**Tracked robot for stacking baggage in aircraft holds**

**Who and why**
- Ground handlers load narrow-body holds by hand. Loaders kneel under a low ceiling and lift bags of up to 32 kg, and back injuries cost more than equipment.
- We want a self-driving tracked machine that takes bags handed to it from behind and builds the wall of bags ahead of it.

**The job**
- Bags up to 32 kg and 700 × 450 × 250 mm
- Four layers, from the floor up, under a ceiling of 1,070 mm
- Lays a bag at least 500 mm ahead of its own front, at any layer
- Layers may slope sideways by 15°
- One bag every 30 s while it stands in place
- Must stay upright with a full bag at full reach in any direction, without fixings in the floor

**Size and driving**
- Stowed: at most 1,300 long, 650 wide, 750 high
- At most 180 kg without a bag
- At most 7 kPa average under the running gear, bag included
- At least 0.4 m/s; turns on the spot

**Power**
- 48 V, 1.5 h of work per charge
- Charges on our dock: sprung blades 49 mm above the floor, 106 and 130 mm to each side of the centreline

**Safety and environment**
- Emergency stop to ISO 13850, independent of any software
- Nothing drops when power fails
- A dead machine must come out of the hold without lifting gear
- Spray, road grit, knocks from bags; no hosing down

**Business**
- 40 a year
- Build cost aim: €60,000; all tooling together under €80,000

**How we make things**
- We are a special-vehicle builder with our own machining, sheet-metal, welding, electrical and assembly shops. Regular suppliers cover castings, forgings, extrusions, plastics, rubber, printed parts, gears, circuit boards and finishing.

The designer's answer:

**A bag under a 1,070 ceiling**

The fourth layer decides how I hold a bag. Its bags end at 1,000 mm, which leaves 70 mm. A gripper above the bag needs a wrist there, and the reducer I need for it is 114 across. So the bag rides on top of a conveyor tray and is driven off its nose. At the nose, the tray's underside lies 53 below the belt; over a layer at 750 the bag's top comes to 1,053.

Bags arrive behind and leave in front. Turning the whole machine for each bag means lifting and setting its feet twice. At 7 to 8 s a stroke that takes about the whole cycle before anything else moves. So an arm turns on the chassis: slew, shoulder, elbow and wrist pitch, with a roll for sloping layers. The upper arm, 460 long, folds back; the forearm, 428, folds forward beside it; and the tray lies over both. Stowed, that gives 638 high.

**Keeping it on the floor**

I budget 147 kg, of which about 33 is arm and tray. Sideways, the tracks' edge is 285 from the middle and the nose reaches 1,315. The bag alone tips with 32 × 9.81 × 1.03 = 323 N m; the other 114 kg hold 319 N m. The arm adds roughly 130 N m. Ballast would cost about 50 kg and break the 180 kg limit. Plain outriggers at 359 come out about even, with nothing left for starting a slew.

So four feet hold on by vacuum. Inside its lip each pad has 182 × 112 mm, which at 0.7 bar draws 1.43 kN. A foot slides out on a square tube, swings down on a leg and turns its pad level. The leg is a strut between two pins. At its greatest lean of 19.3° the suction asks 1,430 × tan 19.3° = 500 N of a 600 N self-locking ram, and no torque of the hip. A hard sole inside the sponge lip takes the standing load.

**Five joints from one pattern**

At full reach the bag at the nose puts 314 N × 1.35 m = 424 N m on the shoulder. With the arm's own weight I estimate 660 N m there, 400 at the elbow and 170 at the wrist.

Complete bought joints would save drawings, but the cost aim and the thin space under the tray speak for one module of my own in three sizes. Each has a bought frameless motor, a bought hollow strain-wave reducer with its own crossed roller bearing, a pin brake and a driver board. The shaft turns 161 times per output turn.

| | Estimated need, N m | Reducer, mean / peak | Motor need / rated | Brake slips, at output |
|---|---|---|---|---|
| Shoulder | 660 | 585 / 840 | 4.1 / 4.7 | 773 |
| Elbow | 400 | 280 / 480 | 2.5 / 2.9 | 451 |
| Wrist | 170 | 140 / 200 | 1.06 / 1.4 | 193 |

Each brake holds its load. That it slips before the reducer's peak isn't shown: only 4 to 9% is left, and gear losses raise the torque at the output, so the slip torques have to be set anew with them. The motor figures are for holding; lifting adds gear losses, whose heat is still to be worked out. The slew uses the wrist size: with a bag at mid-tray, about 45 kg m² brought to 45°/s in half a second asks 71 N m of 140. A 250 mm slewing ring carries the turret, and a fork on one pin turns it, so that ring and reducer bearing don't fight.

The links are welded 6061 tube. The forearm, 70 × 4, sees 400 N m / 12,950 mm³ = 31 N/mm²; the upper arm, 96 × 4, sees 26 under the whole shoulder moment. Welded 6061 yields at roughly 100, but fatigue governs: seams and cable holes have yet to be calculated for the arm's life, and the tubes thickened if they fall short. Module seats are finished after welding, because welding pulls them.

**Tray, tracks and box**

A drum motor with brake drives the belt. At 6.5 N m on a 26 mm radius it pulls 250 N. Drawing a full bag up a 28° slope asks 147 N, plus 83 N of friction at 0.3; the motor's peak gives 500 N. At the front the belt dives round a 28 mm roller, under a fixed wedge that passes the bag to the nose. Screws at the roller's ends tension and track the belt, with about 3 mm of travel before it meets the nose lip.

The tracks are 260 wide. Less the grooves, they put 0.342 m² on the floor: 179 kg gives 5.1 kPa, where 180 wide would give 7.4. Sixty lugs of 37.33 pitch run on a 12-hole sprocket. Turning on the spot with a bag, at a friction of 0.7, asks about 63 N m a track; the wheel gear gives 60 steadily and 170 at peak. The gear and most of the motor sit inside the loop, which keeps them out of the box.

A plate keel and three cross beams join the track frames, and the box is screwed on top. The tooling limit decides the process here: at 40 a year, castings for keel, chassis and arm would take most of it. These are laser-cut plate and sawn section in 6061, located in jigs and welded. Round pieces are turned, the arm's end housings milled, and rotor shafts are C45 steel with ground journals. Pad covers and board box are sintered PA12, which needs no tool. I spend tooling where the part demands it: the corded rubber track, the foam bumpers and the polyurethane roller wheels, 36 to a robot.

The box has open windows, so electronics get their own cases, and the base board a closed one with grommets. Scrapers at the rear take coarse grit off the tracks when the robot drives forward. The charging studs sit in acetal blocks on a steel bar clamped to the keel.

**Wires, stops and a dead battery**

Power, CAN and a safe line run as three loose cores through the hollow joints, so each twist spreads over the run to the next board. A module is wired and shut on the bench, plugged in through a window in its can, and changed whole. Hoses and leads to the feet have loops for their travel.

The safe line feeds every gate driver and brake coil of tracks, arm and belt. Radio stop, scanner and bumpers open it through a safety controller. That runs on software, so the stop button doesn't rely on it: the button's two contacts lie in the feed of the controller's relay coils, and pressing it drops the safe line and the feet's supply. The brakes then fall in whatever a drive's processor does. Letting the button go restarts nothing: the controller sees by their guided contacts that its relays have dropped, and keeps them off until it gets a separate start command. Check valves keep the vacuum. The ankles have no brake, and a lifted pad, 0.9 kg about 5 mm off its pin, would swing with 0.04 N m when power fails; two spring washers beside each leg hold it with 2 × 60 N × 0.15 × 5.6 mm = 0.1 N m. A rescue socket behind a side window runs the whole robot when its own pack is flat, and levers free the track brakes for towing.

Assembly starts with the welded undercarriage: drives, rollers and idler, then sprocket and track together from the side, then the outer plate. Box, equipment, outriggers, slew and deck follow, then the arm link by link, the pads and the finished tray. To lift out the battery, the feet go down, the arm is raised and slewed aside, and the rear deck slides off aft.

**Against the brief**

- Stowed size: met, 1,166 × 586 × 638 of 1,300 × 650 × 750, tow tongue, foot covers and range sensor included.
- Mass: 147 kg budgeted. The wide tracks push my sum of pieces to about 164; to be weighed, with 180 allowed.
- Floor pressure: met, 5.1 kPa, or 5.6 at 164 kg, where 7 is the limit.
- Reach: met, with 500 asked. At the bottom layer, slewed 20°, the middle of the nose is 621 ahead of the tongue and its nearer corner 529; at the fourth layer, straight ahead, it is over 700. At the bottom it stands 60 above the floor, so the bag drops a little; the tool flange clears by 35.
- Bag of 32 kg: to be tested. At full reach the loads are under the reducers' peaks but over their mean limits. With the bag at mid-tray and the tray level, about 525 and 265 N m remain at shoulder and elbow. The shoulder is within its limit; the elbow's 15 N m to spare rest on an estimate, so its mean over a cycle must be calculated from weighed pieces. If that is too high, it needs a larger reducer, which would thicken the arm.
- Ceiling: height to be tested, grip on the bag missed. A 700 × 250 bag crosses the shoulder 28° nose down, run out 150 past the wedge on the braked belt. With the wrist at 628 its top corner reaches about 1,064, 6 under the ceiling. A level tray crosses only empty. Nose down, the bag hangs on the belt's grip alone, and a wet hard case may not give the tan 28° = 0.53 it takes: the tray needs cheeks, sprung shut, that grip the bag from both sides, to be tried on wet hard cases. Their travel and spring force have to be worked out: a 450 bag leaves 35 a side, a narrower one more, and the belt must still draw it through. The range sensor reaches 45 in from the left guide, into a 450 bag's way, and must move.
- Sideways slope: missed on a fourth layer whose middle lies at 750, where a bag's upper corner comes to 750 + 303 × cos 15° + 225 × sin 15° = 1,101; the buyer has to say how high such a layer lies. If it is that high, the part of the tray that reaches over it must be less than 21 thick from belt to underside, where it is 53 now. The rest is to be tested. The roll turns ±90° with the arm raised, but a 15° tilt brings one corner of the nose 70 lower, so near the floor it must be held higher.
- Cycle: to be tested. Slew and shoulder one after the other, both ways, plus two belt runs make 22 s without ramps. That leaves 8 s for the ramps and for the loader to step in and out, since the arm waits for him.
- Upright at full reach: to be tested on real floor panels. Without vacuum it is about even, so the safety controller reads the pads' pressure and lets the arm out only while each of the four holds 0.5 bar. At that, with a friction of 0.6 and the leg at its greatest lean, a pad still keeps the robot down with 1,019 N × 0.6 / (0.6 + tan 19.3°) = 0.64 kN before it slides, and two of them, 0.718 m from the feet opposite, with 920 N m; the test must show that they do so unpowered until the arm is brought in on the rescue socket.
- Driving: met, one sprocket turn a second is 0.45 m/s against 0.4; turning on the spot draws on peak torque.
- 48 V and dock positions: met, with studs 49 above the floor, 106 and 130 to each side. Run time: to be tested; 960 Wh allow 640 W on average.
- Stops, power failure and recovery: missed for the loader behind, the rest to be tested. The loader works within the arm's swing, out of the front scanner's sight: a second one, at the rear, must hold the arm still while he is there. Its place has to be worked out, since the stowed elbow leaves 53 above the rear deck and the scanner takes 80 lying flat, and so has a field that catches a kneeling loader but not the bag he hands over. The only stop button is at the front left, beyond his reach; he needs another at the rear, in the same coil feeds. The model below has neither this scanner and button nor the tray's cheeks, and all hold up its release. Changing a flat battery needs outside power to raise the arm.
- Spray and grit: to be tested, since the windows stay open; they need covers if the cases let water in. Knocks from bags: not shown, the tray's guides have to be checked for them.
- Build cost and tooling: not costed; both need quotes before release. Welded plate, one joint pattern and few moulds serve them.

design.py (build123d, millimetres) builds the pieces and their assembly, and ends with product, the parts list, where each made piece names the folder of its shop programs. Its other words: bodies: what moves as one, the first standing still; joins: how the copies of a body hold; joints: a tree, each at 0 in the pose drawn; couples: gears, screws, belts and cables; rolls: how it runs on the floor; cables: drawn only; order: each copy with the way it comes from, and how far; show: about six seconds of the product at work; along: threaded on before the wire is fixed; carries: the load of its use; yearly: how many are made in a year; spec: the ratings, loads, sizes and flows of such a product; drives: what moves each axis; tools: tool points with their payload. Part 1 of 5:

FILE: design.py
"""Tracked baggage stacker: two rubber tracks, four vacuum feet and a five-joint arm that carries a conveyor tray.

x points forward, y to the left, z up. The robot stands stowed, which is 0 for every joint.
"""

import math
from collections import defaultdict, namedtuple

from build123d import *


SIDES = {"right": -1, "left": 1}
PITCH = {3: 0.5, 4: 0.7, 5: 0.8, 6: 1, 8: 1.25, 10: 1.5}
CLEAR = {3: 3.4, 4: 4.5, 5: 5.5, 6: 6.6, 8: 9, 10: 11}
CAP_HEAD = {3: 5.5, 4: 7, 5: 8.5, 6: 10, 8: 13, 10: 16}
COUNTERBORE = {4: 7.5, 5: 9, 6: 10.6, 8: 14}
LEAD_IN, TIGHT, SLIP, WELD_GAP = 0.5, 0.02, 0.05, 0.2
K5, M7, G6 = 0.006, -0.01, 0.02  # a bearing's seats on a shaft, in a housing, and where its outer ring slides, ISO 286

# Tracks
TRACK_R, TRACK_T, TRACK_W, TRACK_Y, WHEEL_X = 86, 18, 260, 155, 448
WHEEL_R = TRACK_R - TRACK_T
GROOVE_W, GROOVE_DEEP, GROOVE_PITCH, GROOVES = 14, 6, 54.4, 17
LUG_D, LUG_TIP, LUG_H, LUGS_A_TURN, LUGS_A_RUN = 20, 14, 7, 12, 24  # drive lugs inside the track
LUG_PITCH = 2 * WHEEL_X / LUGS_A_RUN  # one pitch all round the loop, measured along the cord
CORD_W, CORD_T = 250, 1.5  # the ply of cord that carries the pull
CORD_COVER = LUGS_A_TURN * LUG_PITCH / math.tau - CORD_T / 2 - WHEEL_R  # the rubber inside the ply, which puts it on the sprocket's pitch circle
FLIGHT_W, FLIGHT_L, FLIGHT_Y = 2, 90, 121  # the cord is wound on ridges of the mould's core, which leave slits from the rollers' path out to the track's edges
PLATE_L, PLATE_H, OUTER_T, INNER_T = 947, 111, 6, 8
FRAME_HALF = 120  # from the middle of a track to each side plate
SLOT_W, SLOT_X = 8, 425  # the idler draws back 13, which slackens the loop by 26; its lugs need 22 to pass the idler
ROLLERS, ROLLER_PITCH, ROLLER_D = 9, 86.5, 74
ROLLER_Z = TRACK_T + ROLLER_D / 2
ROLLER_X = [(k - ROLLERS // 2) * ROLLER_PITCH for k in range(ROLLERS)]
PORT_W, PORT_H, PORT_Z = 35, 50, 100
PORT_X = [x + ROLLER_PITCH / 2 for x in ROLLER_X[:-1]]
JIG_HOLE_D, JIG_HOLES = 5, ((17, 128), (336, 133))
HUB_D, HUB_BORE, HUB_HALF, AXLE_D, AXLE_M, AXLE_THREAD = 36, 30, 117, 18, 10, 17  # roller hub and axle
TYRE_W, TYRE_RIM, TYRE_SLEEVE, TYRE_WEB, TYRE_CORE, TYRE_RIBS, DRAFT = 105, 4, 3, 4, 56, 6, 0.6
BEAM_X, BEAM_SCREW_X, BEAM_Z, BEAM_W, BEAM_H, BEAM_WALL = (-325, 0, 325), (-331, 0, 331), 117, 50, 30, 3
PLUG_W, PLUG_L, PLUG_BEVEL = 20, 20, 3
KEEL_T, KEEL_BOTTOM, KEEL_REAR, KEEL_CHIN, KEEL_NOSE, NOSE_Z, EYE_D, EYE_AT = 12, 50, -405, 526, 558, 106, 20, (539, 145)
KEEL_WINDOWS, KEEL_WINDOW_H, KEEL_WINDOW_Z = ((-163, 230), (163, 230)), 70, 105
CAP_BAR_W, CAP_BAR_T, CAP_BAR_FRONT, KNEE_T = 44, 20, 380, 12  # flat bar on top of the keel, propped on each cross beam by two knees
RIB, RIB_X, RIB_SCREW_Y, RIB_GRIP = 25, (-355, -30, 150, 355), 14, 18  # carry the chassis on the keel
KEEL_SCREWS = [(x, s * RIB_SCREW_Y) for x in RIB_X for s in (-1, 1)]
IDLER_T, IDLER_HOLE, IDLER_PCD, IDLER_HOLES, IDLER_AXLE_D = 12, 25, 94, 6, 25
IDLER_HUB_D, IDLER_HUB_BORE, INNER_SEAT_D, OUTER_SEAT_D = 60, 42, 57, 54
LUG_LANE = HUB_HALF - TYRE_W  # from the middle of a track to the wheels on each side of its lugs
FRONT_TYRE_W = TYRE_W - 2 * (IDLER_T + 2)  # the front roller's wheels run between the idler's discs, which draw back past them
AXLE_TONGUE, TONGUE_ROOT, AXLE_END = SLOT_W - 0.4, FRAME_HALF - 0.3, FRAME_HALF + OUTER_T
JACK_Y, JACK_L = FRAME_HALF + 2.5, 35  # the tension screws, one through each tongue
MOUNT_D, MOUNT_BORE, MOUNT_L, MOUNT_END, MOUNT_FLANGE, MOUNT_FLANGE_T, MOUNT_PCD, MOUNT_PILOT = 100, 94, 115, 10, 122, 6, 112, 98
GEAR_PILOT, GEAR_PCD, GEAR_FLANGE_T, GEAR_L, GEAR_OUT_D, GEAR_OUT_PCD = 82, 91, 8, 57, 63, 50  # wheel gear
SERVO_SQUARE, SERVO_L, RELEASE_R = 60, 140, 40  # the servo and the lever that frees its brake
SPROCKET_L, SPROCKET_WALL, SPROCKET_WEB, STUB_D, STUB_FLANGE_T, STUB_PILOT = 120, 4, 8, 21, 6, 20
SCRAPER = ((-524, 180), (-524, 134), (-496, 162), (-496, 175), (-470, 175), (-470, 180))
SCRAPER_SCREW_X, SCRAPER_SCREW_Y = -482, 90
TONGUE_L, TONGUE_H, TONGUE_T, TONGUE_Z, TONGUE_SCREW, TONGUE_GRIP = 50, 62, 20, 142, 22, 13
CONTACT_W, CONTACT_H, CONTACT_T, CONTACT_Y, CONTACT_Z, CONTACT_BACK = 60, 40, 13, 118, 51, 552
STUD_D, STUD_H, STUD_L, STUD_Y, STUD_Z = 13, 7, 22, 12, 49
CONTACT_BAR_H, CONTACT_BAR_ROOT, CONTACT_BAR_TIP, CONTACT_BAR_Z, CONTACT_SCREW_Y = 15, 20, 10, 63.5, 18  # carries the charging contacts
PRONG_W, PRONG_END, PRONG_GAP, PRONG_SCREW_X = 14, 475, KEEL_T + 0.3, (484, 502)  # the bar's fork, clamped on the keel

# Chassis
BOX_L, BOX_W, BOX_BOTTOM, DECK_Z = 1000, 550, 180, 298
FLOOR_T, SIDE_T, END_T, DECK_T = 4, 6, 4, 4
FLOOR_Z, WALL_TOP = BOX_BOTTOM + FLOOR_T, DECK_Z - DECK_T
WINDOW_W, WINDOW_H, WINDOW_Z, WINDOW_PITCH, WINDOW_X = 108, 59, 235, 198, 28
WEB_Y, WEB_T, CROSS_WEB_T, SEAT_T, SEAT_RIM, SEAT_Z = 131, 8, 6, 12, 3, 284  # inner walls and the seat of the slewing ring
WEB_WINDOWS, WEB_WINDOW_H, WEB_WINDOW_Z = ((-457, 50), (-285, 130), (-145, 120), (0, 100), (120, 100), (262, 110), (375, 80)), 66, 231
DECK_SCREWS = [(x, s * (WEB_Y + WEB_T / 2)) for x in (-470, -290, -125, 165, 326, 488) for s in (-1, 1)]
DRIVE_LEAD_HOLE, CHARGE_LEADS = 50, [(462, y) for y in (-15, 15)]  # cable ways
BUMPER_L, BUMPER_DEEP, BUMPER_H, BUMPER_Z = 570, 58, 60, 210
BUMPER_RAIL, BUMPER_STRIP, BUMPER_SCREW_Y, BUMPER_LEAD_Y = (540, 30, 6), (520, 16, 8), (-240, -160, 160, 240), 95
SHELF_X, SHELF_L, SHELF_Z, SHELF_T, SHELF_FRONT, SHELF_BACK, SHELF_FOOT = -72, 370, 230, 2, -262, -160, -142
SHELF_SCREWS = [(SHELF_X + x, SHELF_FOOT - 6.5) for x in (-160, 0, 160)]
SHEET_R = 3  # inside radius of all bends
Case = namedtuple("Case", "l w h x y ears")
EAR_L, EAR_T = 12, 4
ON_FLOOR = {
    "Battery": Case(230, 250, 98, -207, 0, (-90, 90)),
    "Track controller": Case(100, 90, 40, -275, 205, (0,)),
    "Fuse block": Case(60, 50, 36, -30, 205, (0,)),
    "Contactor": Case(50, 50, 60, 135, 190, (0,)),
    "Brake chopper": Case(60, 70, 40, 350, 185, (0,)),
    "Converter": Case(110, 80, 36, 268, 60, (0,)),
    "Valve block": Case(100, 60, 50, 240, 230, (0,)),
    "Water trap": Case(40, 40, 60, 280, -70, (0,)),
    "Vacuum pump": Case(100, 76, 80, 325, -205, (0,)),
    "Vacuum tank": Case(90, 90, 92, 190, -215, (0,)),
}
CONTROLLER_PITCH = 135
MAIN_SWITCH, KNOB_D, KNOB_H, KNOB_Z = Case(50, 50, 70, 55, 222, (0,)), 34, 20, 232  # behind the middle window on the left
RESCUE_SOCKET, RESCUE_MOUTH, RESCUE_Z = Case(42, 30, 52, -5, 250, (0,)), (37, 16, 20), 222  # a second feed, behind the same window
ON_SHELF = {"Computer": Case(120, 92, 46, -180, -213, (0,)), "Safety controller": Case(66, 70, 40, 65, -221, (0,))}
BASE_BOARD, BASE_BOARD_AT, BASE_BOARD_HOLES, BASE_POST = (116, 92), (-44, -211), (106, 82), 6
BOARD_T, BOARD_HOLE = 1.6, 3.2
BOARD_BOX, BOARD_BOX_WALL, BOARD_BOX_FLOOR, LID_POST, LID_LIP = (122, 98), 2, 1.5, 30, 3  # keeps spray and grit off the base board
BOARD_BOX_H, ENTRY_Z, UPPER_ENTRY_Z = BOARD_BOX_FLOOR + BASE_POST + BOARD_T + LID_POST, 20, 31
SOCKET_IN, SOCKET_TOP = 9.5, 17.5  # the board's sockets, from the outside of the box and from its bottom
SCANNER, SCANNER_AT, SCANNER_HEAD_D, SCANNER_HEAD_L, SCANNER_SCREW = (96, 50, 96), (376, -3), 84, 30, 30
STOP_BOX, STOP_BOX_H, STOP_WALL, STOP_AT, STOP_SCREW, STOP_HOLE = 45, 19, 3, (439, 233), 16.5, 22.3  # IEC 60947-5-1 hole of 22.3
STOP_HEAD_D, STOP_HEAD_H, STOP_COLLAR, STOP_TRAVEL = 38, 12, 9, 3
RADIO, RADIO_AT, RADIO_SCREW = (80, 70, 25), (-384, 0), 28
SIDE_SENSOR, SIDE_SENSOR_AT, SIDE_SENSOR_SCREW = (60, 40, 11), (-2, 260), (20, 13)
HANDLE, HANDLE_AT, HANDLE_SCREW = (194, 40, 23), (-374, -234), 82
HANDLE_GRIP, HAND_HOLE = (130, 30, 20), 45  # a gloved hand reaches under the handle from its inboard side, through the deck
KEYPAD, KEYPAD_AT = (62, 44, 3), (-238, -233)
LEAD_HOLE, GROMMET_HOLE, GROMMET_BORE, GROMMET_L = 14, 8, 5.2, 4
INLET_HOLE, INLET_BORE, INLET_L, LOOM_HOLE, LOOM_BORE, WIDE_HOLE = 11, 8.2, 2.5, 16, 12, 24  # grommets for the base board's supply, and those that the arm's loom twists in

PAD_X, PAD_Z, PAD_FACE = {"front": 470, "rear": -381}, 394, 256
PAD_L, PAD_H, PAD_T, LIP_W, LIP_T, PAD_FLOOR = 198, 128, 21, 8, 8, 4
LIP_REBATE, SOLE_W, SOLE_T = 7, 4, 2  # the lip is squeezed by 6 of its 15 when the hard sole inside it stands on the floor
COVER_L, COVER_H, COVER_T, COVER_WALL, COVER_SCREW_X, COVER_SCREW_Z = 148, 119, 8, 1.5, (-45, 35), 14
LEG_BACK, LEG_T, LEG_GAP, HIP_Y, HIP_Z, HIP_R, ANKLE_R, ANKLE_H = 10.5, 15, 0.7, 262, 204, 11, 8, 14
ANKLE_OUT, ANKLE_UP = PAD_FACE + LIP_T + ANKLE_H - HIP_Y, PAD_Z - HIP_Z  # the ankle's axis runs through the middle of the suction
LEG_REACH, LEG_LEAN = math.hypot(ANKLE_OUT, ANKLE_UP), math.degrees(math.atan2(ANKLE_OUT, ANKLE_UP))
HIP_SWING, ANKLE_SWING, OUTRIGGER_STROKE = 170, 115, 80
Pin = namedtuple("Pin", "d hexagon dowel")
HIP_PIN, ANKLE_PIN, STUB_L = Pin(10, 6, 4), Pin(8, 4, 3), 5
HIP_BUSH_D, HIP_BUSH_FLANGE, HIP_BUSH_T, CHEEK_T = 12, 16, 1, 8
ANKLE_WASHER_D, ANKLE_WASHER_BORE = 14, 8.2  # sprung between leg and pad, so that a lifted pad doesn't swing without power
HIP_FORK = LEG_T / 2 + HIP_BUSH_T + 0.1  # from the middle of a leg to each of its two cheeks
POCKET_HALF, PAD_PORT, SLOT_TOP, SLOT_SILL = (70, 52), (-60, -22), 26, 9.5
ANKLE_SERVO, ANKLE_SERVO_X, ANKLE_SERVO_EAR = (48, 30, 19), 6.5, (60, 8)
OUTRIGGER, OUTRIGGER_WALL, OUTRIGGER_L, OUTRIGGER_END, OUTRIGGER_Z = 35, 2.5, 250, 272, 244
WORM_BOX, WORM_SCREWS, WORM_GRIP, WORM_MOTOR, WORM_WHEEL_D, WORM_WHEEL_T = (22, 45, 26), (17, 28), 18, (20, 42), 19, 8
GUIDE, GUIDE_WALL, GUIDE_L = 45, 2.5, 488
LINER_L, LINER_LIP, LINER_PLAY, LINER_BED = 150, 2, 0.4, 0.5  # its play on the milled outrigger, and the epoxy a side that takes up the raw guide's bore
RAM_BASE_Y, RAM_EYE_Y, RAM_PIN_D = 12, 200, 5
GATE_W, GATE_Y = LEG_T + 3, 255  # lets a leg out through wall and deck
LEG_X = [x - LEG_BACK for x in PAD_X.values()]

# Arm
SLEW_X, SHOULDER_X, SHOULDER_Z, UPPER_ARM, ROLL_FACE_X, ROLL_Z = 60, 26, 426, 460, 163, 447
FOREARM = 428
ELBOW_X = SHOULDER_X - UPPER_ARM
WRIST_X = ELBOW_X + FOREARM
RING_D, RING_SPLIT, RING_BORE, RING_H, RING_STEP, RING_OUTER_PCD, RING_INNER_PCD, RING_SCREWS = 250, 222, 196, 41, 3, 236, 210, 12
TURRET_D, TURRET_T, TURRET_PILOT, TURRET_HOLE = 240, 22, 2, 56
COUPLING_D, COUPLING_T, COUPLING_ARM, COUPLING_W, COUPLING_ANGLE, RECESS_D = 92, 6, 90, 32, 135, 188  # under the turret
COUPLING_PIN, COUPLING_PIN_R = 12, 80
RECESS_DEEP = TURRET_PILOT + COUPLING_T + 0.5
TROUGH_W, TROUGH_DEEP, TROUGH_END = 84, 9, 24  # the shoulder's reducer slides in here
TURRET_Z = SEAT_Z + RING_H - TURRET_PILOT
SHOULDER_PLATE, SHOULDER_PLATE_T, SHOULDER_PLATE_Y, SHOULDER_PLATE_HOLE = 192, 15, -135, 128
SPOT_D, SPOT_DEEP, PLATE_FOOT = 180, 3, 44  # after welding the plate is faced to 12, all but its foot beside the reducer's seat
SHOULDER_SEAT_Y = SHOULDER_PLATE_Y - SPOT_DEEP
STAY_X, STAY_T, STAY_L, STAY_TOP = (-100, -80, 132), 20, 70, 367
FEED_HOLE = (-52, 362)  # the shoulder's cable passes the plate here
SHOULDER_HUB_D, HUB_SKIRT, HUB_DISC, HUB_LAND, HUB_NECK, HUB_HOLE, HUB_LOOM_D, HUB_LOOM_Z = 160, 20, 9, 12, 93, 70, 14, 17
HUB_CAP_D, HUB_CAP_H, HUB_CAP_PCD, HUB_CAP_BORE = 152, 20, 143, 134
ARM_D, ARM_WALL, ARM_Y, ARM_OUTLET = 96, 4, -88, 114
HUB_BOSS_END, ELBOW_BOSS_END, ARM_SPIGOT, ARM_RECESS = 103, 82, 12, 76  # a round boss at each end of the upper arm lines its tube up, and backs the seam
BELL_D, BELL_T, BELL_Y, ELBOW_D, ELBOW_L, ELBOW_NECK = 150, 17, -58, 108, 67, 55
FOREARM_D, FOREARM_WALL, FOREARM_Y, FOREARM_OUTLET = 70, 4, 27, 320
BARREL_D, BARREL_WALL, BARREL_L, BARREL_FLANGE, PILOT_L = 134, 11, 78, 8, 3
BARREL_CAP_T, BARREL_SPIGOT, BARREL_SPIGOT_T, BARREL_SCREW_ANGLES = 3, 10, 5, (120, 240)
PITCH_BARREL_D, PITCH_BARREL_BORE, PITCH_BARREL_Y, PITCH_BARREL_L, PITCH_WALL = 122, 108, -25, 91, 12
CHEEK_Y, WRIST_CHEEK_T, WRIST_CHEEK_D, CHEEK_PILOT, CHEEK_HOLE, CHEEK_HEAD = -45, 10, 96, 2, 40, 4.2
FORK_W, FORK_GAP, FORK_DEEP, GUTTER_W, GUTTER_DEEP, GUTTER_L, GUTTER_ANGLE = 100, 36, 53, 9, 6, 66, 45
WRIST_RING_L, WRIST_RING_D, WRIST_RIM_D, WRIST_RIM_L = 35, 112, 128, 14
FLANGE_D, FLANGE_T, FLANGE_SKIRT, FLANGE_GRIP = 98, 21, 11, 10

# Joint modules: z = 0 is the reducer's fixed face, the output lies above
Joint = namedtuple("Joint", "name ratio ring_d ring_h ring_pcd screws m screw_l grip out_d height out_pcd cup stack room body_d can_d can_from can_to")
WRIST = Joint("Wrist", 160, 114, 22, 102, 8, 4, 35, 17.5, 88, 34, 78, 62, 13, 0, 93, 76, 34, 86)
ELBOW = Joint("Elbow", 160, 146, 26, 132, 12, 5, 35, 18, 112, 42, 100, 80, 26, 46, 93, 76, 93, 153)
SHOULDER = Joint("Shoulder", 160, 178, 30, 164, 12, 6, 40, 21.5, 140, 51, 122, 100, 42, 0, 112, 94, 31, 115)
SHIELD_T, SHIELD_SPIGOT, HOUSING_FLANGE, REAR_WALL, CAN_WALL, OUTPUT_SCREWS, OUTPUT_T, OUTPUT_THREAD = 3, 3, 4, 12, 2, 12, 7, 15
MOUNT_Z = -SHIELD_T - HOUSING_FLANGE  # the face that a link carries a module by
STATOR_D, STATOR_BORE, WINDING_D, WINDING_L, STACK_Z, ROTOR_BORE = 85, 52, 80, 5, -12, 30
SHAFT_D, SHAFT_BORE, SHAFT_END_D, SHAFT_SHOULDER, SHAFT_COLLAR, SHAFT_FLAT, WAVE_T, BUSH_L = 20, 14, 19, 24, 33, 8.7, 13, 6
SEAL_D, SEAL_T, SEAL_Z, SEAL_BOSS, LIP_BORE, PRELOAD_L = 30, 5, 3, 36, 28, 1
BEARING_Z, RING_PROUD, SHIELD_TOP = -SHIELD_T - SHIELD_SPIGOT, 0.1, 2  # the front bearing stands proud of its seat, so that the retainer clamps it
RETAINER_D, RETAINER_T, RETAINER_PCD = 49, 3, 43
CIRCLIP_T, CIRCLIP_GROOVE_D, CIRCLIP_GROOVE_W = 1.2, 19, 1.3  # DIN 471, 20 x 1.2
BRAKE_D, BRAKE_L, BRAKE_PCD, BRAKE_GRIP, BRAKE_HUB = 54, 14, 46, 10.8, 10
SHAFT_TAIL, ENCODER_FACE, ROTOR_TRACK, OUTPUT_TRACK, HEAD_D = 16, 18.7, (55, 41), 30, 57  # lengths count from the back of the housing
JOINT_BOARD_D, JOINT_BOARD_BORE, POST_PCD, POST_ANGLE, HEAD_POST, BOARD_TURN = 70, 13, 62, 60, 20, -30
JOINT_BOARD_Z = HEAD_POST + BOARD_T + BASE_POST
TUBE_D, TUBE_BORE, LEAD_R, LEAD_D, LEAD_ANGLE = 12, 11, 31.5, 7, 120  # angles are those of the board
INLET_ANGLE, LUG_Z, TERMINAL_R, TERMINAL_GAP = 180 - BOARD_TURN, 35, 17, 12  # the loom is plugged in through the can, and goes on from two screw terminals
BUS_SOCKET, BUS_SOCKET_R, BUS_PIN_R, BUS_PIN_HOLE, TERMINAL_HOLE = (10, 22, 6), 32.5, 25, 2.4, 4.3  # the socket's mouth, and its two power pins
BUS_NOSE, BUS_NECK, BUS_GRIP, BUS_WINDOW = (18, 4, 5), (22, 5.6, 15.5), (22, 9, 8.5), (23, 6.6, 2.5)  # the plug, and the can's window with its corner radius
BUS_Z, BUS_END_R = JOINT_BOARD_Z + BOARD_T + BUS_SOCKET[2] / 2, BUS_SOCKET_R + BUS_NECK[2] + BUS_GRIP[2]
TERMINALS, BUS_PINS = ([Vector(r, s * TERMINAL_GAP / 2).rotate(Axis.Z, INLET_ANGLE) for s in (-1, 1)] for r in (TERMINAL_R, BUS_PIN_R))
CAN_DEEP, HEAT_BLOCK, HEAT_BLOCK_AT, GAP_PAD_T = 41, (29, 12, 10), (-6, 18), 2  # pad, block and can lead the bridge's heat to the housing, at about 3 K/W
PHASE_X, PHASE_Y, WIRE_HOLE = (-16, -6, 4), 27.2, 2.15  # the board's holes for wires of 1.5 mm2
CAN_SCREW_ANGLES, CAN_SCREW_Z = (120, 225), 4.5
CORES, CORE_R, BUS_BEND = (3.7, 3.7, 3.4), 2.15, 16  # the loom: plus and minus of 4 mm2, and a lead of four signal wires, loose round one middle; its room behind a plug

# Tray
TRAY_W, TRAY_REAR, TRAY_FRONT, TRAY_BOTTOM, RAIL_T, RAIL_STEP, GUIDE_REAR, GUIDE_TOP = 540, -397, 396, 537, 10, 582, -357, 622
TRAY_IN = TRAY_W - 2 * RAIL_T
BELT_W, BELT_T, BED_Z, BED_T, BED_REAR, BED_FRONT, BED_FLANGE = 450, 2, 588, 2, -250, 308, 25  # the belt runs 3 to 6 above the nose strip
TIE, TIE_WALL, TIE_X = 25, 2, (-70, 120)
DRUM_D, DRUM_L, DRUM_AT, ROD_D, ROD_FLATS = 50, 470, (-330, 553), 12, 10
GLAND_D, GLAND_L, CLIP, CLIP_Y, CLIP_Z = 10, 18, 12, 241.5, DRUM_AT[1]  # the drum motor's lead leaves its shaft inboard of the clamp, and runs under the ties
NOSE_D, NOSE_BORE, NOSE_L, NOSE_AT, NOSE_AXLE_D = 28, 22, 486, (377, 559), 14
TAKE_UP_T, TAKE_UP_H, TAKE_UP_BACK, TAKE_UP_FRONT, TAKE_UP_WALL = 12, 30, 16, 19, 9
DRUM_BLOCK_L, DRUM_BLOCK_H, DRUM_CAP_T, DRUM_CAP_GAP, DRUM_SCREW_Z = 16, 32, 10, 0.3, 11  # clamps the drum motor's flats
GUARD_GAP, GUARD_T, GUARD_H, GUARD_HORN, GUARD_END, GUARD_SCREW_Y, GUARD_SCREW_Z = 2, 3, 58, 6, 12, 250, 9  # shuts the belt's loop beside the drum
NIP_FLANGE = 54  # the bed's rear flange shuts it from the front, down to 4 over the return run
NOSE_STRIP = ((346, 585), (394, 575), (394, 584), (346, 587))
REAR_COVER_X, REAR_COVER_DROP = -332, 14
BUFFER = (40, 350, 14)
NOSE_LIP = ((396, 537), (455, 537), (455, 547), (396, 560))
LIP_SCREWS = [(408, y) for y in (-220, -75, 75, 220)]
CRADLE_EDGE, CRADLE_X, CRADLE_SCREW_X = 6, (272, 419), (282, 316, 350, 384)
CRADLE_T, CRADLE_REBATE = 10, 22
HANGER_T, HANGER_HALF, HANGER_PILOT, HANGER_TAB, GUSSET_Y, GUSSET_T, GUSSET_H, GUSSET_L, GUSSET_EYE = 20, 150, 2, 7, 70, 8, 48, 150, 16
RANGER, RANGER_X, RANGER_Z, RANGER_SCREW = (44, 45, 22), 334, 616, 14
SPLITTER = Case(50, 30, 18, 300, 120, (0,))
HANGER_X = ROLL_FACE_X + WRIST.height + FLANGE_T - HANGER_PILOT

# Ball bearings: bore, outside, width, outside of the inner ring
BEARINGS = {"6002": (15, 32, 9, 20.4), "6204": (20, 47, 14, 28.6), "6804": (20, 32, 7, 23.8), "6901": (12, 24, 6, 15.8), "6903": (17, 30, 7, 21.2)}
CIRCLIP_Z = BEARING_Z + BEARINGS["6804"][2]
CIRCLIP_GROOVE = (CIRCLIP_Z + CIRCLIP_T - CIRCLIP_GROOVE_W, CIRCLIP_Z + CIRCLIP_T)  # its loaded flank lies on the clip
SPACERS = {"6002": (20, 2.5, 3), "6204": (26, 2.5, 4), "6901": (15, 4.5, 2)}  # between a roller's inner ring and the frame: outside, length, grams

ABOVE, BELOW = (Align.CENTER, Align.CENTER, Align.MIN), (Align.CENTER, Align.CENTER, Align.MAX)
X, Y, Z = Vector(1, 0, 0), Vector(0, 1, 0), Vector(0, 0, 1)


# ---------------------------------------------------------------- features

def facing(point, way, across=None):
    """A place whose z points along way."""
    return Plane(point, x_dir=across, z_dir=way).location


def polar(r, angle):
    return r * math.cos(math.radians(angle)), r * math.sin(math.radians(angle))


def bolt_circle(pcd, count, z=0, start=0, way=Z):
    return [facing((*polar(pcd / 2, start + 360 * k / count), z), way) for k in range(count)]


def radial(r, angle, z):
    return facing((*polar(r, angle), z), (*polar(1, angle), 0))


def drill(d, deep):
    Cylinder(d / 2, deep, align=BELOW, mode=Mode.SUBTRACT)


def tap(m, deep):
    """A blind thread, drilled three pitches deeper."""
    drill(m, deep)
    drill(m - PITCH[m], deep + 3 * PITCH[m])


def counterbore(m, deep, head):
    drill(CLEAR[m], deep)
    drill(COUNTERBORE[m], head)


def lead_in(d):
    """Chamfers the mouth of a bore."""
    Cone(d / 2, d / 2 + LEAD_IN, LEAD_IN, align=BELOW, mode=Mode.SUBTRACT)


def countersink(m, deep):
    """For an ISO 10642 head, 2.24 d across."""
    drill(CLEAR[m], deep)
    Cone(m / 2, 1.12 * m, 0.62 * m, align=BELOW, mode=Mode.SUBTRACT)


def flat_on(r, z0, z1):
    """Cuts a flat on the +x side of a shaft."""
    with Locations((r, 0, (z0 + z1) / 2)):
        Box(r, 2 * r, abs(z1 - z0), align=(Align.MIN, Align.CENTER, Align.CENTER), mode=Mode.SUBTRACT)


def hex_socket(across, deep, top):
    with BuildSketch(Plane.XY.offset(top)) as socket:
        RegularPolygon(across / 2, 6, major_radius=False)
    extrude(socket.sketch, -deep, mode=Mode.SUBTRACT)


def section(*corners):
    """The half section of a round piece from (diameter, z) corners; a third number chamfers that corner."""
    points, spots = [], [Vector(c[0] / 2, c[1]) for c in corners]
    for k, (corner, here) in enumerate(zip(corners, spots)):
        beside = (spots[k - 1], spots[(k + 1) % len(spots)])
        points += [here + (other - here).normalized() * corner[2] for other in beside] if len(corner) > 2 else [here]
    with BuildSketch(Plane.XZ) as half:
        Polygon(*points, align=None)
    return half.sketch


def span(x0, x1, y0, y1, radius=0, mode=Mode.ADD):
    """A rectangle between its edges."""
    with Locations(((x0 + x1) / 2, (y0 + y1) / 2)):
        if radius:
            RectangleRounded(abs(x1 - x0), abs(y1 - y0), radius, mode=mode)
        else:
            Rectangle(abs(x1 - x0), abs(y1 - y0), mode=mode)


def round_corners(sketch, radius, *points):
    fillet([sketch.vertices().sort_by_distance(p)[0] for p in points], radius)


def bent(line, t):
    """The section of a sheet that is bent square at each corner of its middle line."""
    with BuildSketch(Plane.XZ) as strip:
        with BuildLine():
            FilletPolyline(*line, radius=SHEET_R + t / 2)
            offset(amount=t / 2, kind=Kind.INTERSECTION, side=Side.BOTH)
        make_face()
        for end, inner in ((line[0], line[1]), (line[-1], line[-2])):
            with Locations(Vector(end) + (Vector(end) - Vector(inner)).normalized() * t):
                Rectangle(2 * t, 2 * t, mode=Mode.SUBTRACT)
    return strip.sketch


def teardrop(d, reach, width, offset=0):
    """A circle that runs out along +x in a flat end, whose middle lies at y = offset."""
    ends = {side: offset + side * width / 2 for side in (-1, 1)}
    low, high = (math.degrees(math.atan2(y, reach) + side * math.acos(d / 2 / math.hypot(reach, y))) for side, y in ends.items())
    with BuildSketch() as drop:
        with BuildLine():
            Polyline(polar(d / 2, low), (reach, ends[-1]), (reach, ends[1]), polar(d / 2, high))
            CenterArc((0, 0), d / 2, high, 360 + low - high)
        make_face()
    return drop.sketch


def box_tube(w, h, wall, length):
    with BuildPart() as tube:
        with BuildSketch():
            Rectangle(w, h)
            Rectangle(w - 2 * wall, h - 2 * wall, mode=Mode.SUBTRACT)
        extrude(amount=length / 2, both=True)
    return tube.part


def sleeve(d, bore, length):
    with BuildPart() as ring:
        with BuildSketch():
            Circle(d / 2)
            Circle(bore / 2, mode=Mode.SUBTRACT)
        extrude(amount=length)
    return ring.part


def ears(case, shift=0):
    """Where the screws of an equipment case go."""
    return [(case.x + shift + s * (case.l + EAR_L) / 2, case.y + y) for s in (-1, 1) for y in case.ears]


def pair(at, half):
    return [(at[0] - half, at[1]), (at[0] + half, at[1])]


FLOOR_SCREWS = [p for case in (*ON_FLOOR.values(), MAIN_SWITCH, RESCUE_SOCKET) for p in ears(case)] + ears(ON_FLOOR["Track controller"], CONTROLLER_PITCH) + SHELF_SCREWS
SCRAPER_SCREWS = [(SCRAPER_SCREW_X, s * TRACK_Y + y) for s in (-1, 1) for y in (-SCRAPER_SCREW_Y, 0, SCRAPER_SCREW_Y)]
BOARD_CORNERS = [(i * BASE_BOARD_HOLES[0] / 2, j * BASE_BOARD_HOLES[1] / 2) for i in (-1, 1) for j in (-1, 1)]
STOP_SCREWS = [(STOP_SCREW, STOP_SCREW), (-STOP_SCREW, -STOP_SCREW)]


# ---------------------------------------------------------------- tracks and undercarriage

def make_track_cord():
    with BuildPart() as ply:
        with BuildSketch(Plane.XZ):
            SlotCenterToCenter(2 * WHEEL_X, 2 * (WHEEL_R + CORD_COVER + CORD_T))
            SlotCenterToCenter(2 * WHEEL_X, 2 * (WHEEL_R + CORD_COVER), mode=Mode.SUBTRACT)
        extrude(amount=CORD_W / 2, both=True)
    return ply.part


def make_track():
    """Cured round its ply of cord."""
    with BuildPart() as track:
        with BuildSketch(Plane.XZ):
            SlotCenterToCenter(2 * WHEEL_X, 2 * TRACK_R)
            SlotCenterToCenter(2 * WHEEL_X, 2 * WHEEL_R, mode=Mode.SUBTRACT)
            with GridLocations(GROOVE_PITCH, 2 * TRACK_R, GROOVES, 2):
                Rectangle(GROOVE_W, 2 * GROOVE_DEEP, mode=Mode.SUBTRACT)
        extrude(amount=TRACK_W / 2, both=True)
        runs = [(k * LUG_PITCH - WHEEL_X, angle) for k in range(1, LUGS_A_RUN) for angle in (90, 270)]
        ends = [(s * WHEEL_X, 90 - s * 360 * k / LUGS_A_TURN) for s in (-1, 1) for k in range(LUGS_A_TURN // 2 + 1)]
        ways = [(x, Vector(polar(1, angle)[0], 0, polar(1, angle)[1])) for x, angle in runs + ends]
        with Locations(*[facing(X * x + way * (WHEEL_R - LUG_H), way, Y) for x, way in ways]):
            Cone(LUG_TIP / 2, LUG_D / 2, LUG_H + 1, align=ABOVE)
        add(make_track_cord(), mode=Mode.SUBTRACT)
        with Locations(*[facing(X * x + way * WHEEL_R + Y * s * FLIGHT_Y, way, Y) for x, way in ways[::3] for s in (-1, 1)]):
            Box(FLIGHT_L, FLIGHT_W, 2 * CORD_COVER + 0.1, mode=Mode.SUBTRACT)
    return track.part


AXLE_HOLES = [Pos(x, ROLLER_Z - TRACK_R) for x in ROLLER_X]


def side_plate_outline():
    """What the inner and the outer track plate share, about the height of the wheel axles."""
    Rectangle(PLATE_L, PLATE_H)
    span(SLOT_X, PLATE_L, -SLOT_W / 2, SLOT_W / 2, mode=Mode.SUBTRACT)


def make_outer_plate():
    with BuildPart() as plate:
        with BuildSketch(Plane.XY.offset(-OUTER_T)):
            side_plate_outline()
            with Locations(*[(x, PORT_Z - TRACK_R) for x in PORT_X]):
                Rectangle(PORT_W, PORT_H, mode=Mode.SUBTRACT)
        extrude(amount=OUTER_T)
        with Locations(*AXLE_HOLES, *[(x, BEAM_Z - TRACK_R) for x in BEAM_SCREW_X]):
            drill(CLEAR[10], OUTER_T)
        with Locations(*[(x, z - TRACK_R) for x, z in JIG_HOLES]):
            drill(JIG_HOLE_D, OUTER_T)
        with Locations((-WHEEL_X, 0)):
            drill(BEARINGS["6903"][1] + SLIP, OUTER_T)
    return plate.part


def make_inner_plate():
    with BuildPart() as plate:
        with BuildSketch(Plane.XY.offset(-INNER_T)):
            side_plate_outline()
            with Locations((-WHEEL_X, 0)):
                Circle(MOUNT_FLANGE / 2 + 3)
                Circle(MOUNT_PILOT / 2 + WELD_GAP, mode=Mode.SUBTRACT)
            with Locations(*[(x, BEAM_Z - TRACK_R) for x in BEAM_X]):
                Rectangle(BEAM_W + WELD_GAP, BEAM_H + WELD_GAP, mode=Mode.SUBTRACT)
            with GridLocations(BEAM_X[2], 0, 2, 1), Locations((0, 12)):
                RectangleRounded(220, 56, 12, mode=Mode.SUBTRACT)
        extrude(amount=INNER_T)
        with Locations(*AXLE_HOLES):
            drill(AXLE_M, INNER_T)
        with Locations((-WHEEL_X, 0)), Locations(*bolt_circle(MOUNT_PCD, 4, start=45)):
            drill(5, INNER_T)
    return plate.part


def make_cross_beam():
    return box_tube(BEAM_W, BEAM_H, BEAM_WALL, 2 * (TRACK_Y + FRAME_HALF))


def make_beam_plug():
    """Welded in its two bevels, and dressed flush with the beam's end, which lies at x = 0."""
    half = (BEAM_H - 2 * BEAM_WALL - WELD_GAP) / 2
    with BuildPart() as plug:
        with BuildSketch() as side:
            span(-PLUG_L, 0, -half, half)
            chamfer(side.vertices().group_by(Axis.X)[-1], PLUG_BEVEL)
        extrude(amount=PLUG_W / 2, both=True)
        with Locations(facing((0, 0, 0), X)):
            drill(10, PLUG_L)
    return plug.part


def make_keel():
    under_bar = BOX_BOTTOM - CAP_BAR_T
    with BuildPart() as keel:
        with BuildSketch():
            Polygon((KEEL_REAR, KEEL_BOTTOM), (KEEL_CHIN, KEEL_BOTTOM), (KEEL_CHIN, NOSE_Z), (KEEL_NOSE, NOSE_Z), (KEEL_NOSE, BOX_BOTTOM - 0.5),
                    (CAP_BAR_FRONT + 1, BOX_BOTTOM - 0.5), (CAP_BAR_FRONT + 1, under_bar), (KEEL_REAR, under_bar), align=None)
            with Locations(EYE_AT):
                Circle(EYE_D / 2, mode=Mode.SUBTRACT)
            with Locations(*[(x, BEAM_Z) for x in BEAM_X]):
                Rectangle(BEAM_W + WELD_GAP, BEAM_H + WELD_GAP, mode=Mode.SUBTRACT)
            for x, length in KEEL_WINDOWS:
                with Locations((x, KEEL_WINDOW_Z)):
                    RectangleRounded(length, KEEL_WINDOW_H, 20, mode=Mode.SUBTRACT)
        extrude(amount=KEEL_T / 2, both=True)
        with Locations(*[facing((KEEL_NOSE, TONGUE_Z + s * TONGUE_SCREW, 0), X) for s in (-1, 1)]):
            tap(6, 14)
        with Locations(*[(x, CONTACT_BAR_Z, KEEL_T / 2) for x in PRONG_SCREW_X]):
            drill(CLEAR[6], KEEL_T)
    return keel.part


def make_keel_cap():
    with BuildPart() as bar:
        with BuildSketch():
            span(KEEL_REAR, CAP_BAR_FRONT, -CAP_BAR_W / 2, CAP_BAR_W / 2)
        extrude(amount=-CAP_BAR_T)
        with Locations(*KEEL_SCREWS):
            drill(8, CAP_BAR_T)
    return bar.part


KNEE_H = BOX_BOTTOM - CAP_BAR_T - BEAM_Z - BEAM_H / 2


def make_keel_knee():
    """Leads the arm's rolling moment from the keel's cap straight into a cross beam."""
    with BuildPart() as knee:
        Box(BEAM_W, KNEE_H, KNEE_T)
    return knee.part


def bearing_seat(number):
    """The bore and the depth that a housing has for this bearing."""
    return BEARINGS[number][1] + M7, BEARINGS[number][2]


def bearing_tube(d, bore, half, bearing):
    """A roller tube with a bearing seat in each end."""
    seat, wide = bearing_seat(bearing)
    with BuildPart() as tube:
        revolve(section((d, -half, LEAD_IN), (d, half, LEAD_IN), (seat, half, LEAD_IN), (seat, half - wide), (bore, half - wide),
                        (bore, wide - half), (seat, wide - half), (seat, -half, LEAD_IN)), Axis.Z)
    return tube.part


def make_roller_hub():
    """Knurled where the two wheels are pressed on."""
    return bearing_tube(HUB_D, HUB_BORE, HUB_HALF, "6002")


def roller_wheel(width):
    """Slightly crowned, and cored from both sides between a sleeve, six ribs and the rim."""
    half, core, lean = width / 2, TYRE_CORE / 2, math.tan(math.radians(DRAFT))
    rim, hub, bore = ROLLER_D - 2 * TYRE_RIM, HUB_D + 2 * TYRE_SLEEVE, 0.975 * HUB_D
    upper = [(ROLLER_D - 2 * half * lean, half), (rim + 2 * half * lean, half), (rim, TYRE_WEB / 2), (hub, TYRE_WEB / 2), (hub - 2 * core * lean, core), (bore, core, LEAD_IN)]
    with BuildPart() as wheel:
        revolve(section((ROLLER_D, 0), *upper, *[(c[0], -c[1], *c[2:]) for c in upper[::-1]]), Axis.Z)
        with BuildSketch():
            with PolarLocations((rim + hub) / 4, TYRE_RIBS):
                Rectangle((rim - hub) / 2 + 3, TYRE_SLEEVE)
        extrude(amount=core - 2, both=True, taper=DRAFT)
    return wheel.part


def make_roller_wheel():
    return roller_wheel(TYRE_W)


def make_front_roller_wheel():
    return roller_wheel(FRONT_TYRE_W)


def make_roller_axle():
    """Its stud is screwed into the inner plate, so that it stands square and can't spin; the outer end is tapped."""
    journal, shoulder = BEARINGS["6002"][0] + K5, HUB_HALF - BEARINGS["6002"][2]
    with BuildPart() as axle:
        revolve(section((0, FRAME_HALF), (journal, FRAME_HALF, LEAD_IN), (journal, shoulder), (AXLE_D, shoulder), (AXLE_D, -shoulder), (journal, -shoulder),
                        (journal, -HUB_HALF, LEAD_IN), (AXLE_M, -HUB_HALF), (AXLE_M, -FRAME_HALF - INNER_T, 1), (0, -FRAME_HALF - INNER_T)), Axis.Z)
        with Locations((0, 0, FRAME_HALF)):
            tap(AXLE_M, AXLE_THREAD)
    return axle.part


def idler_disc(bore):
    """z = 0 is its outer face."""
    with BuildPart() as disc:
        revolve(section((bore, 0, LEAD_IN), (2 * WHEEL_R, 0, 1), (2 * WHEEL_R, -IDLER_T, 1), (bore, -IDLER_T, LEAD_IN)), Axis.Z)
        with Locations(*bolt_circle(IDLER_PCD, IDLER_HOLES)):
            drill(IDLER_HOLE, IDLER_T)
    return disc.part


def make_idler_wheel():
    return idler_disc(OUTER_SEAT_D)


def make_inner_idler_wheel():
    """Two of them guide the lugs."""
    return idler_disc(INNER_SEAT_D)


def make_idler_hub():
    """Joins the four idler wheels, each against a shoulder, so that they run on both bearings."""
    seat, wide = bearing_seat("6204")
    middle, end, shoulder = INNER_SEAT_D - SLIP, OUTER_SEAT_D - SLIP, HUB_HALF - IDLER_T
    upper = [(IDLER_HUB_D, LUG_LANE), (middle, LUG_LANE), (middle, shoulder, 0.3), (end, shoulder), (end, HUB_HALF, LEAD_IN), (seat, HUB_HALF, LEAD_IN),
             (seat, HUB_HALF - wide), (IDLER_HUB_BORE, HUB_HALF - wide)]
    with BuildPart() as hub:
        revolve(section(*upper, *[(c[0], -c[1], *c[2:]) for c in upper[::-1]]), Axis.Z)
    return hub.part


def make_idler_axle():
    """Its two tongues slide in the slots of the side plates. A set screw through each bears on the slot's end,
    against the pull of the track; a ball-ended key reaches it from the front."""
    journal, shoulder = BEARINGS["6204"][0] + K5, HUB_HALF - BEARINGS["6204"][2]
    with BuildPart() as axle:
        revolve(section((0, AXLE_END), (journal, AXLE_END, 0.3), (journal, shoulder), (IDLER_AXLE_D, shoulder), (IDLER_AXLE_D, -shoulder),
                        (journal, -shoulder), (journal, -AXLE_END, 0.3), (0, -AXLE_END)), Axis.Z)
        with Locations(*[(0, i * (AXLE_TONGUE / 2 + 5), k * (TONGUE_ROOT + 5)) for i in (-1, 1) for k in (-1, 1)]):
            Box(IDLER_AXLE_D, 10, 10, mode=Mode.SUBTRACT)
        with Locations(*[facing((journal, 0, s * JACK_Y), X) for s in (-1, 1)]):
            drill(5, 2 * journal)
    return axle.part


def make_motor_mount():
    with BuildPart() as mount:
        revolve(section((MOUNT_BORE, -4), (MOUNT_PILOT, -4, LEAD_IN), (MOUNT_PILOT, 0), (MOUNT_FLANGE, 0, LEAD_IN), (MOUNT_FLANGE, MOUNT_FLANGE_T, LEAD_IN),
                        (MOUNT_D, MOUNT_FLANGE_T), (MOUNT_D, MOUNT_L, LEAD_IN), (GEAR_PILOT + SLIP, MOUNT_L, LEAD_IN),
                        (GEAR_PILOT + SLIP, MOUNT_L - MOUNT_END - 6), (MOUNT_BORE, MOUNT_L - MOUNT_END - 6)), Axis.Z)
        with Locations(*bolt_circle(MOUNT_PCD, 4, MOUNT_FLANGE_T, 45)):
            drill(CLEAR[5], MOUNT_FLANGE_T)
        with Locations(*bolt_circle(GEAR_PCD, 6, MOUNT_L)):
            tap(5, MOUNT_END)
    return mount.part


def make_sprocket():
    """A drum round the wheel gear; the track's lugs enter its ring of holes. z = 0 lies on the gear's output."""
    d, inside, back = 2 * WHEEL_R, 2 * (WHEEL_R - SPROCKET_WALL), SPROCKET_WEB - SPROCKET_L
    with BuildPart() as drum:
        revolve(section((STUB_PILOT + SLIP, SPROCKET_WEB, LEAD_IN), (d, SPROCKET_WEB, 1), (d, back, 1), (inside, back, LEAD_IN), (inside, -2),
                        (GEAR_OUT_D + SLIP, -2, LEAD_IN), (GEAR_OUT_D + SLIP, 0), (STUB_PILOT + SLIP, 0)), Axis.Z)
        with Locations(*bolt_circle(GEAR_OUT_PCD, 6, SPROCKET_WEB)):
            drill(CLEAR[6], SPROCKET_WEB)
        with Locations(*[radial(WHEEL_R, 360 * k / LUGS_A_TURN, SPROCKET_WEB - SPROCKET_L / 2) for k in range(LUGS_A_TURN)]):
            drill(LUG_D + 2, 2 * SPROCKET_WALL)
    return drum.part


def make_stub_shaft():
    journal, _, wide, _ = BEARINGS["6903"]
    end = FRAME_HALF + OUTER_T - SPROCKET_L / 2
    with BuildPart() as stub:
        revolve(section((0, -5), (STUB_PILOT, -5, LEAD_IN), (STUB_PILOT, 0), (GEAR_OUT_D, 0, LEAD_IN), (GEAR_OUT_D, STUB_FLANGE_T, LEAD_IN), (STUB_D, STUB_FLANGE_T),
                        (STUB_D, end - wide), (journal + K5, end - wide), (journal + K5, end, LEAD_IN), (0, end)), Axis.Z)
        with Locations(*bolt_circle(GEAR_OUT_PCD, 6, STUB_FLANGE_T)):
            drill(CLEAR[6], STUB_FLANGE_T)
    return stub.part


def make_track_scraper():
    with BuildPart() as scraper:
        with BuildSketch(Plane.XZ):
            Polygon(*SCRAPER, align=None)
        extrude(amount=TRACK_W / 2, both=True)
        with Locations(*[facing((SCRAPER_SCREW_X, y, SCRAPER[4][1]), -Z) for y in (-SCRAPER_SCREW_Y, 0, SCRAPER_SCREW_Y)]):
            countersink(4, BOX_BOTTOM - SCRAPER[4][1])
    return scraper.part


def make_tow_tongue():
    with BuildPart() as tongue:
        Box(TONGUE_T, TONGUE_H, TONGUE_L, align=ABOVE)
        with GridLocations(0, 2 * TONGUE_SCREW, 1, 2), Locations((0, 0, TONGUE_L)):  # screws from the front
            counterbore(6, TONGUE_L, TONGUE_L - TONGUE_GRIP)
    return tongue.part

def make_contact_bar():
    """Bears the tracks' whole push on either block. Its fork butts on the keel's chin, and two screws draw it shut. x = 0 lies behind the blocks."""
    half, block, fork = CONTACT_Y + CONTACT_W / 2 - 4, CONTACT_Y - CONTACT_W / 2 - 1, PRONG_GAP / 2 + PRONG_W
    back, end = -CONTACT_BAR_TIP, PRONG_END - CONTACT_BACK
    left = [(back + CONTACT_BAR_ROOT, fork + PRONG_W), (0, block), (0, half), (back, half), (back, fork), (end, fork)]
    with BuildPart() as bar:
        with BuildSketch() as plan:
            Polygon(*left, *[(x, -y) for x, y in left[::-1]], align=None)
            round_corners(plan, 5, (back, -fork), (back, fork))
            span(end, KEEL_CHIN - CONTACT_BACK, -PRONG_GAP / 2, PRONG_GAP / 2, mode=Mode.SUBTRACT)
        extrude(amount=CONTACT_BAR_H / 2, both=True)
        with Locations(*[facing((x - CONTACT_BACK, -fork, 0), -Y) for x in PRONG_SCREW_X]):
            drill(CLEAR[6], PRONG_W)
            drill(6, 2 * fork)
        with Locations(*[facing((0, s * CONTACT_Y + i * CONTACT_SCREW_Y, 0), X) for s in (-1, 1) for i in (-1, 1)]):
            drill(CLEAR[3], CONTACT_BAR_TIP)
    return bar.part


def make_contact_block():
    with BuildPart() as block:
        Box(CONTACT_W, CONTACT_H, CONTACT_T, align=ABOVE)
        with Locations(*[(s * STUD_Y, STUD_Z - CONTACT_Z, CONTACT_T) for s in (-1, 1)]):
            drill(6.2, CONTACT_T)
        with Locations(*[facing((s * CONTACT_SCREW_Y, CONTACT_BAR_Z - CONTACT_Z, 0), -Z) for s in (-1, 1)]):
            tap(3, 7.5)
    return block.part


def make_contact_stud():
    with BuildPart() as stud:
        revolve(section((0, STUD_H), (STUD_D, STUD_H, 1), (STUD_D, 0), (6, 0), (6, -STUD_L, 0.7), (0, -STUD_L)), Axis.Z)
    return stud.part


# ---------------------------------------------------------------- chassis

def make_floor():
    with BuildPart() as floor:
        Box(BOX_L - 2 * END_T, BOX_W - 2 * SIDE_T, FLOOR_T, align=BELOW)
        with Locations(*KEEL_SCREWS):
            drill(CLEAR[8], FLOOR_T)
        with Locations(*FLOOR_SCREWS, *SCRAPER_SCREWS):
            drill(4, FLOOR_T)
        with Locations(*CHARGE_LEADS):
            drill(GROMMET_HOLE, FLOOR_T)
        with Locations((-WHEEL_X, 0)):
            drill(DRIVE_LEAD_HOLE, FLOOR_T)
    return floor.part


def make_floor_rib():
    with BuildPart() as rib:
        Box(RIB, 2 * WEB_Y, RIB, align=ABOVE)
        with Locations(*[(0, s * RIB_SCREW_Y, RIB) for s in (-1, 1)]):
            counterbore(8, RIB, RIB - RIB_GRIP)
    return rib.part


def make_side_wall():
    with BuildPart() as wall:
        with BuildSketch():
            span(-BOX_L / 2, BOX_L / 2, BOX_BOTTOM, WALL_TOP)
            with Locations((WINDOW_X, WINDOW_Z)), GridLocations(WINDOW_PITCH, 0, 5, 1):
                Rectangle(WINDOW_W, WINDOW_H, mode=Mode.SUBTRACT)
            for x in LEG_X:
                span(x - GATE_W / 2, x + GATE_W / 2, WINDOW_Z, DECK_Z, mode=Mode.SUBTRACT)
                span(x - HIP_FORK - CHEEK_T - WORM_BOX[0] - 1.5, x + GUIDE / 2 - 2, HIP_Z - HIP_R - 1, WINDOW_Z + WINDOW_H / 2, mode=Mode.SUBTRACT)  # the hip runs out here
            with Locations(*pair((SIDE_SENSOR_AT[0], SIDE_SENSOR_AT[1] + SIDE_SENSOR_SCREW[1]), SIDE_SENSOR_SCREW[0])):
                Circle(CLEAR[4] / 2, mode=Mode.SUBTRACT)
        extrude(amount=SIDE_T / 2, both=True)
    return wall.part


def make_end_wall():
    with BuildPart() as wall:
        with BuildSketch():
            span(SIDE_T - BOX_W / 2, BOX_W / 2 - SIDE_T, BOX_BOTTOM, WALL_TOP)
            with Locations(*[(y, BUMPER_Z) for y in BUMPER_SCREW_Y]):
                Circle(CLEAR[5] / 2, mode=Mode.SUBTRACT)
            with Locations((BUMPER_LEAD_Y, BUMPER_Z)):
                Circle(GROMMET_HOLE / 2, mode=Mode.SUBTRACT)
        extrude(amount=-END_T)
    return wall.part


def make_long_web():
    with BuildPart() as web:
        with BuildSketch():
            span(END_T - BOX_L / 2, BOX_L / 2 - END_T, FLOOR_Z, WALL_TOP)
            with Locations(*[(x, OUTRIGGER_Z) for x in LEG_X]):
                Rectangle(GUIDE + WELD_GAP, GUIDE + WELD_GAP, mode=Mode.SUBTRACT)
            for x, length in WEB_WINDOWS:
                with Locations((x, WEB_WINDOW_Z)):
                    RectangleRounded(length, WEB_WINDOW_H, 14, mode=Mode.SUBTRACT)
        extrude(amount=WEB_T / 2, both=True)
        with Locations(*[facing((x, WALL_TOP, 0), Y) for x, y in DECK_SCREWS if y > 0]):
            tap(4, 10)
    return web.part


def make_cross_web():
    with BuildPart() as web:
        with BuildSketch():
            span(-WEB_Y, WEB_Y, FLOOR_Z, SEAT_Z - SEAT_T)
            with Locations((0, WEB_WINDOW_Z - 3)), GridLocations(WEB_Y, 0, 2, 1):
                RectangleRounded(80, 50, 14, mode=Mode.SUBTRACT)
        extrude(amount=CROSS_WEB_T / 2, both=True)
    return web.part


def make_slew_seat():
    """The slewing ring's register and the reducer's pilot are cut in one set-up. z = 0 is the floor of the register."""
    with BuildPart() as seat:
        with BuildSketch(Plane.XY.offset(-SEAT_T)):
            Rectangle(2 * WEB_Y, 2 * WEB_Y)
            with PolarLocations(86, 4):
                RectangleRounded(38, 70, 12, mode=Mode.SUBTRACT)
        extrude(amount=SEAT_T + SEAT_RIM)
        with Locations((0, 0, SEAT_RIM)):
            drill(RING_D + SLIP, SEAT_RIM)
            lead_in(RING_D + SLIP)
        drill(WRIST.body_d + SLIP, SEAT_T)
        lead_in(WRIST.body_d + SLIP)
        with Locations(*ring_screws(WRIST)):
            drill(WRIST.m, SEAT_T)
        with Locations(*bolt_circle(RING_OUTER_PCD, RING_SCREWS)):
            drill(6, SEAT_T)
    return seat.part


def make_guide_tube():
    with BuildPart() as guide:
        add(box_tube(GUIDE, GUIDE, GUIDE_WALL, GUIDE_L))
        with Locations(*[facing((0, GUIDE / 2, s * RAM_BASE_Y), Y) for s in (-1, 1)]):
            drill(RAM_PIN_D - TIGHT, GUIDE)
        with Locations(facing((GUIDE / 2, 0, 0), X)):
            drill(20, GUIDE)
    return guide.part


def deck_half(end):
    def own(points):
        return [p for p in points if (p[0] - SLEW_X) * end > 0]

    with BuildPart() as deck:
        with BuildSketch():
            span(SLEW_X, end * BOX_L / 2, -BOX_W / 2, BOX_W / 2)
            with Locations((SLEW_X, 0)):
                Circle(RING_D / 2 + 1, mode=Mode.SUBTRACT)
            with Locations(*own([(x, s * BOX_W / 2) for x in LEG_X for s in (-1, 1)])):
                Rectangle(GATE_W, BOX_W - 2 * GATE_Y, mode=Mode.SUBTRACT)
        extrude(amount=-DECK_T)
        with Locations(*own(DECK_SCREWS)):
            countersink(4, DECK_T)
        with Locations(*own(pair(SCANNER_AT, SCANNER_SCREW) + pair(RADIO_AT, RADIO_SCREW))):
            drill(CLEAR[4], DECK_T)
        with Locations(*own([SCANNER_AT, RADIO_AT, KEYPAD_AT])):
            drill(LEAD_HOLE, DECK_T)
    return deck.part


def make_rear_deck():
    with BuildPart() as deck:
        add(deck_half(-1))
        with Locations(*pair(HANDLE_AT, HANDLE_SCREW)):
            drill(CLEAR[8], DECK_T)
        with BuildSketch(), Locations(HANDLE_AT):
            span(-HANDLE_GRIP[0] / 2, HANDLE_GRIP[0] / 2, 0, HAND_HOLE, 8)
        extrude(amount=-DECK_T, mode=Mode.SUBTRACT)
    return deck.part


def make_front_deck():
    with BuildPart() as deck:
        add(deck_half(1))
        with Locations(STOP_AT):
            drill(STOP_HOLE + 3, DECK_T)
            with Locations(*STOP_SCREWS):
                drill(CLEAR[3], DECK_T)
    return deck.part


SHELF_LINE = [(SHELF_FRONT + SHELF_T / 2, FLOOR_Z), (SHELF_FRONT + SHELF_T / 2, SHELF_Z - SHELF_T / 2), (SHELF_BACK - SHELF_T / 2, SHELF_Z - SHELF_T / 2),
              (SHELF_BACK - SHELF_T / 2, FLOOR_Z + SHELF_T / 2), (SHELF_FOOT, FLOOR_Z + SHELF_T / 2)]


def make_shelf():
    """Its x runs across the robot, its y backward from the middle of the shelf."""
    with BuildPart() as shelf:
        extrude(bent(SHELF_LINE, SHELF_T), SHELF_L / 2, both=True)
        with Locations(*[(y, SHELF_X - x, FLOOR_Z + SHELF_T) for x, y in SHELF_SCREWS]):
            drill(CLEAR[4], SHELF_T)
        with Locations(*[(y, SHELF_X - x, SHELF_Z) for case in ON_SHELF.values() for x, y in ears(case)]):
            drill(CLEAR[4], SHELF_T)
        with Locations(*[(BASE_BOARD_AT[1] + y, SHELF_X - BASE_BOARD_AT[0] - x, SHELF_Z) for x, y in BOARD_CORNERS]):
            drill(CLEAR[3], SHELF_T)
    return shelf.part


def make_base_board():
    with BuildPart() as board:
        with BuildSketch():
            Rectangle(*BASE_BOARD)
            with Locations(*BOARD_CORNERS):
                Circle(BOARD_HOLE / 2, mode=Mode.SUBTRACT)
        extrude(amount=BOARD_T)
    return board.part


def entry(side, offset, z=ENTRY_Z):
    """A cable's way into the board's box, in the wall that faces that side."""
    return facing(Vector(side.X * BOARD_BOX[0] / 2, side.Y * BOARD_BOX[1] / 2, z) + Z.cross(side) * offset, side)


ENTRIES = {"computer": (entry(-X, 0), GROMMET_HOLE), "right sensor": (entry(-Y, 41), GROMMET_HOLE), "safety": (entry(X, -1), GROMMET_HOLE), "pump": (entry(X, 19), GROMMET_HOLE),
           "supply": (entry(Y, -42), INLET_HOLE), "left sensor": (entry(Y, -16), GROMMET_HOLE), "valves": (entry(Y, 0), GROMMET_HOLE),
           **{name: (entry(X, y, UPPER_ENTRY_Z), GROMMET_HOLE) for name, y in (("CAN", -23), ("rear feet", -10), ("front feet", 10))}}
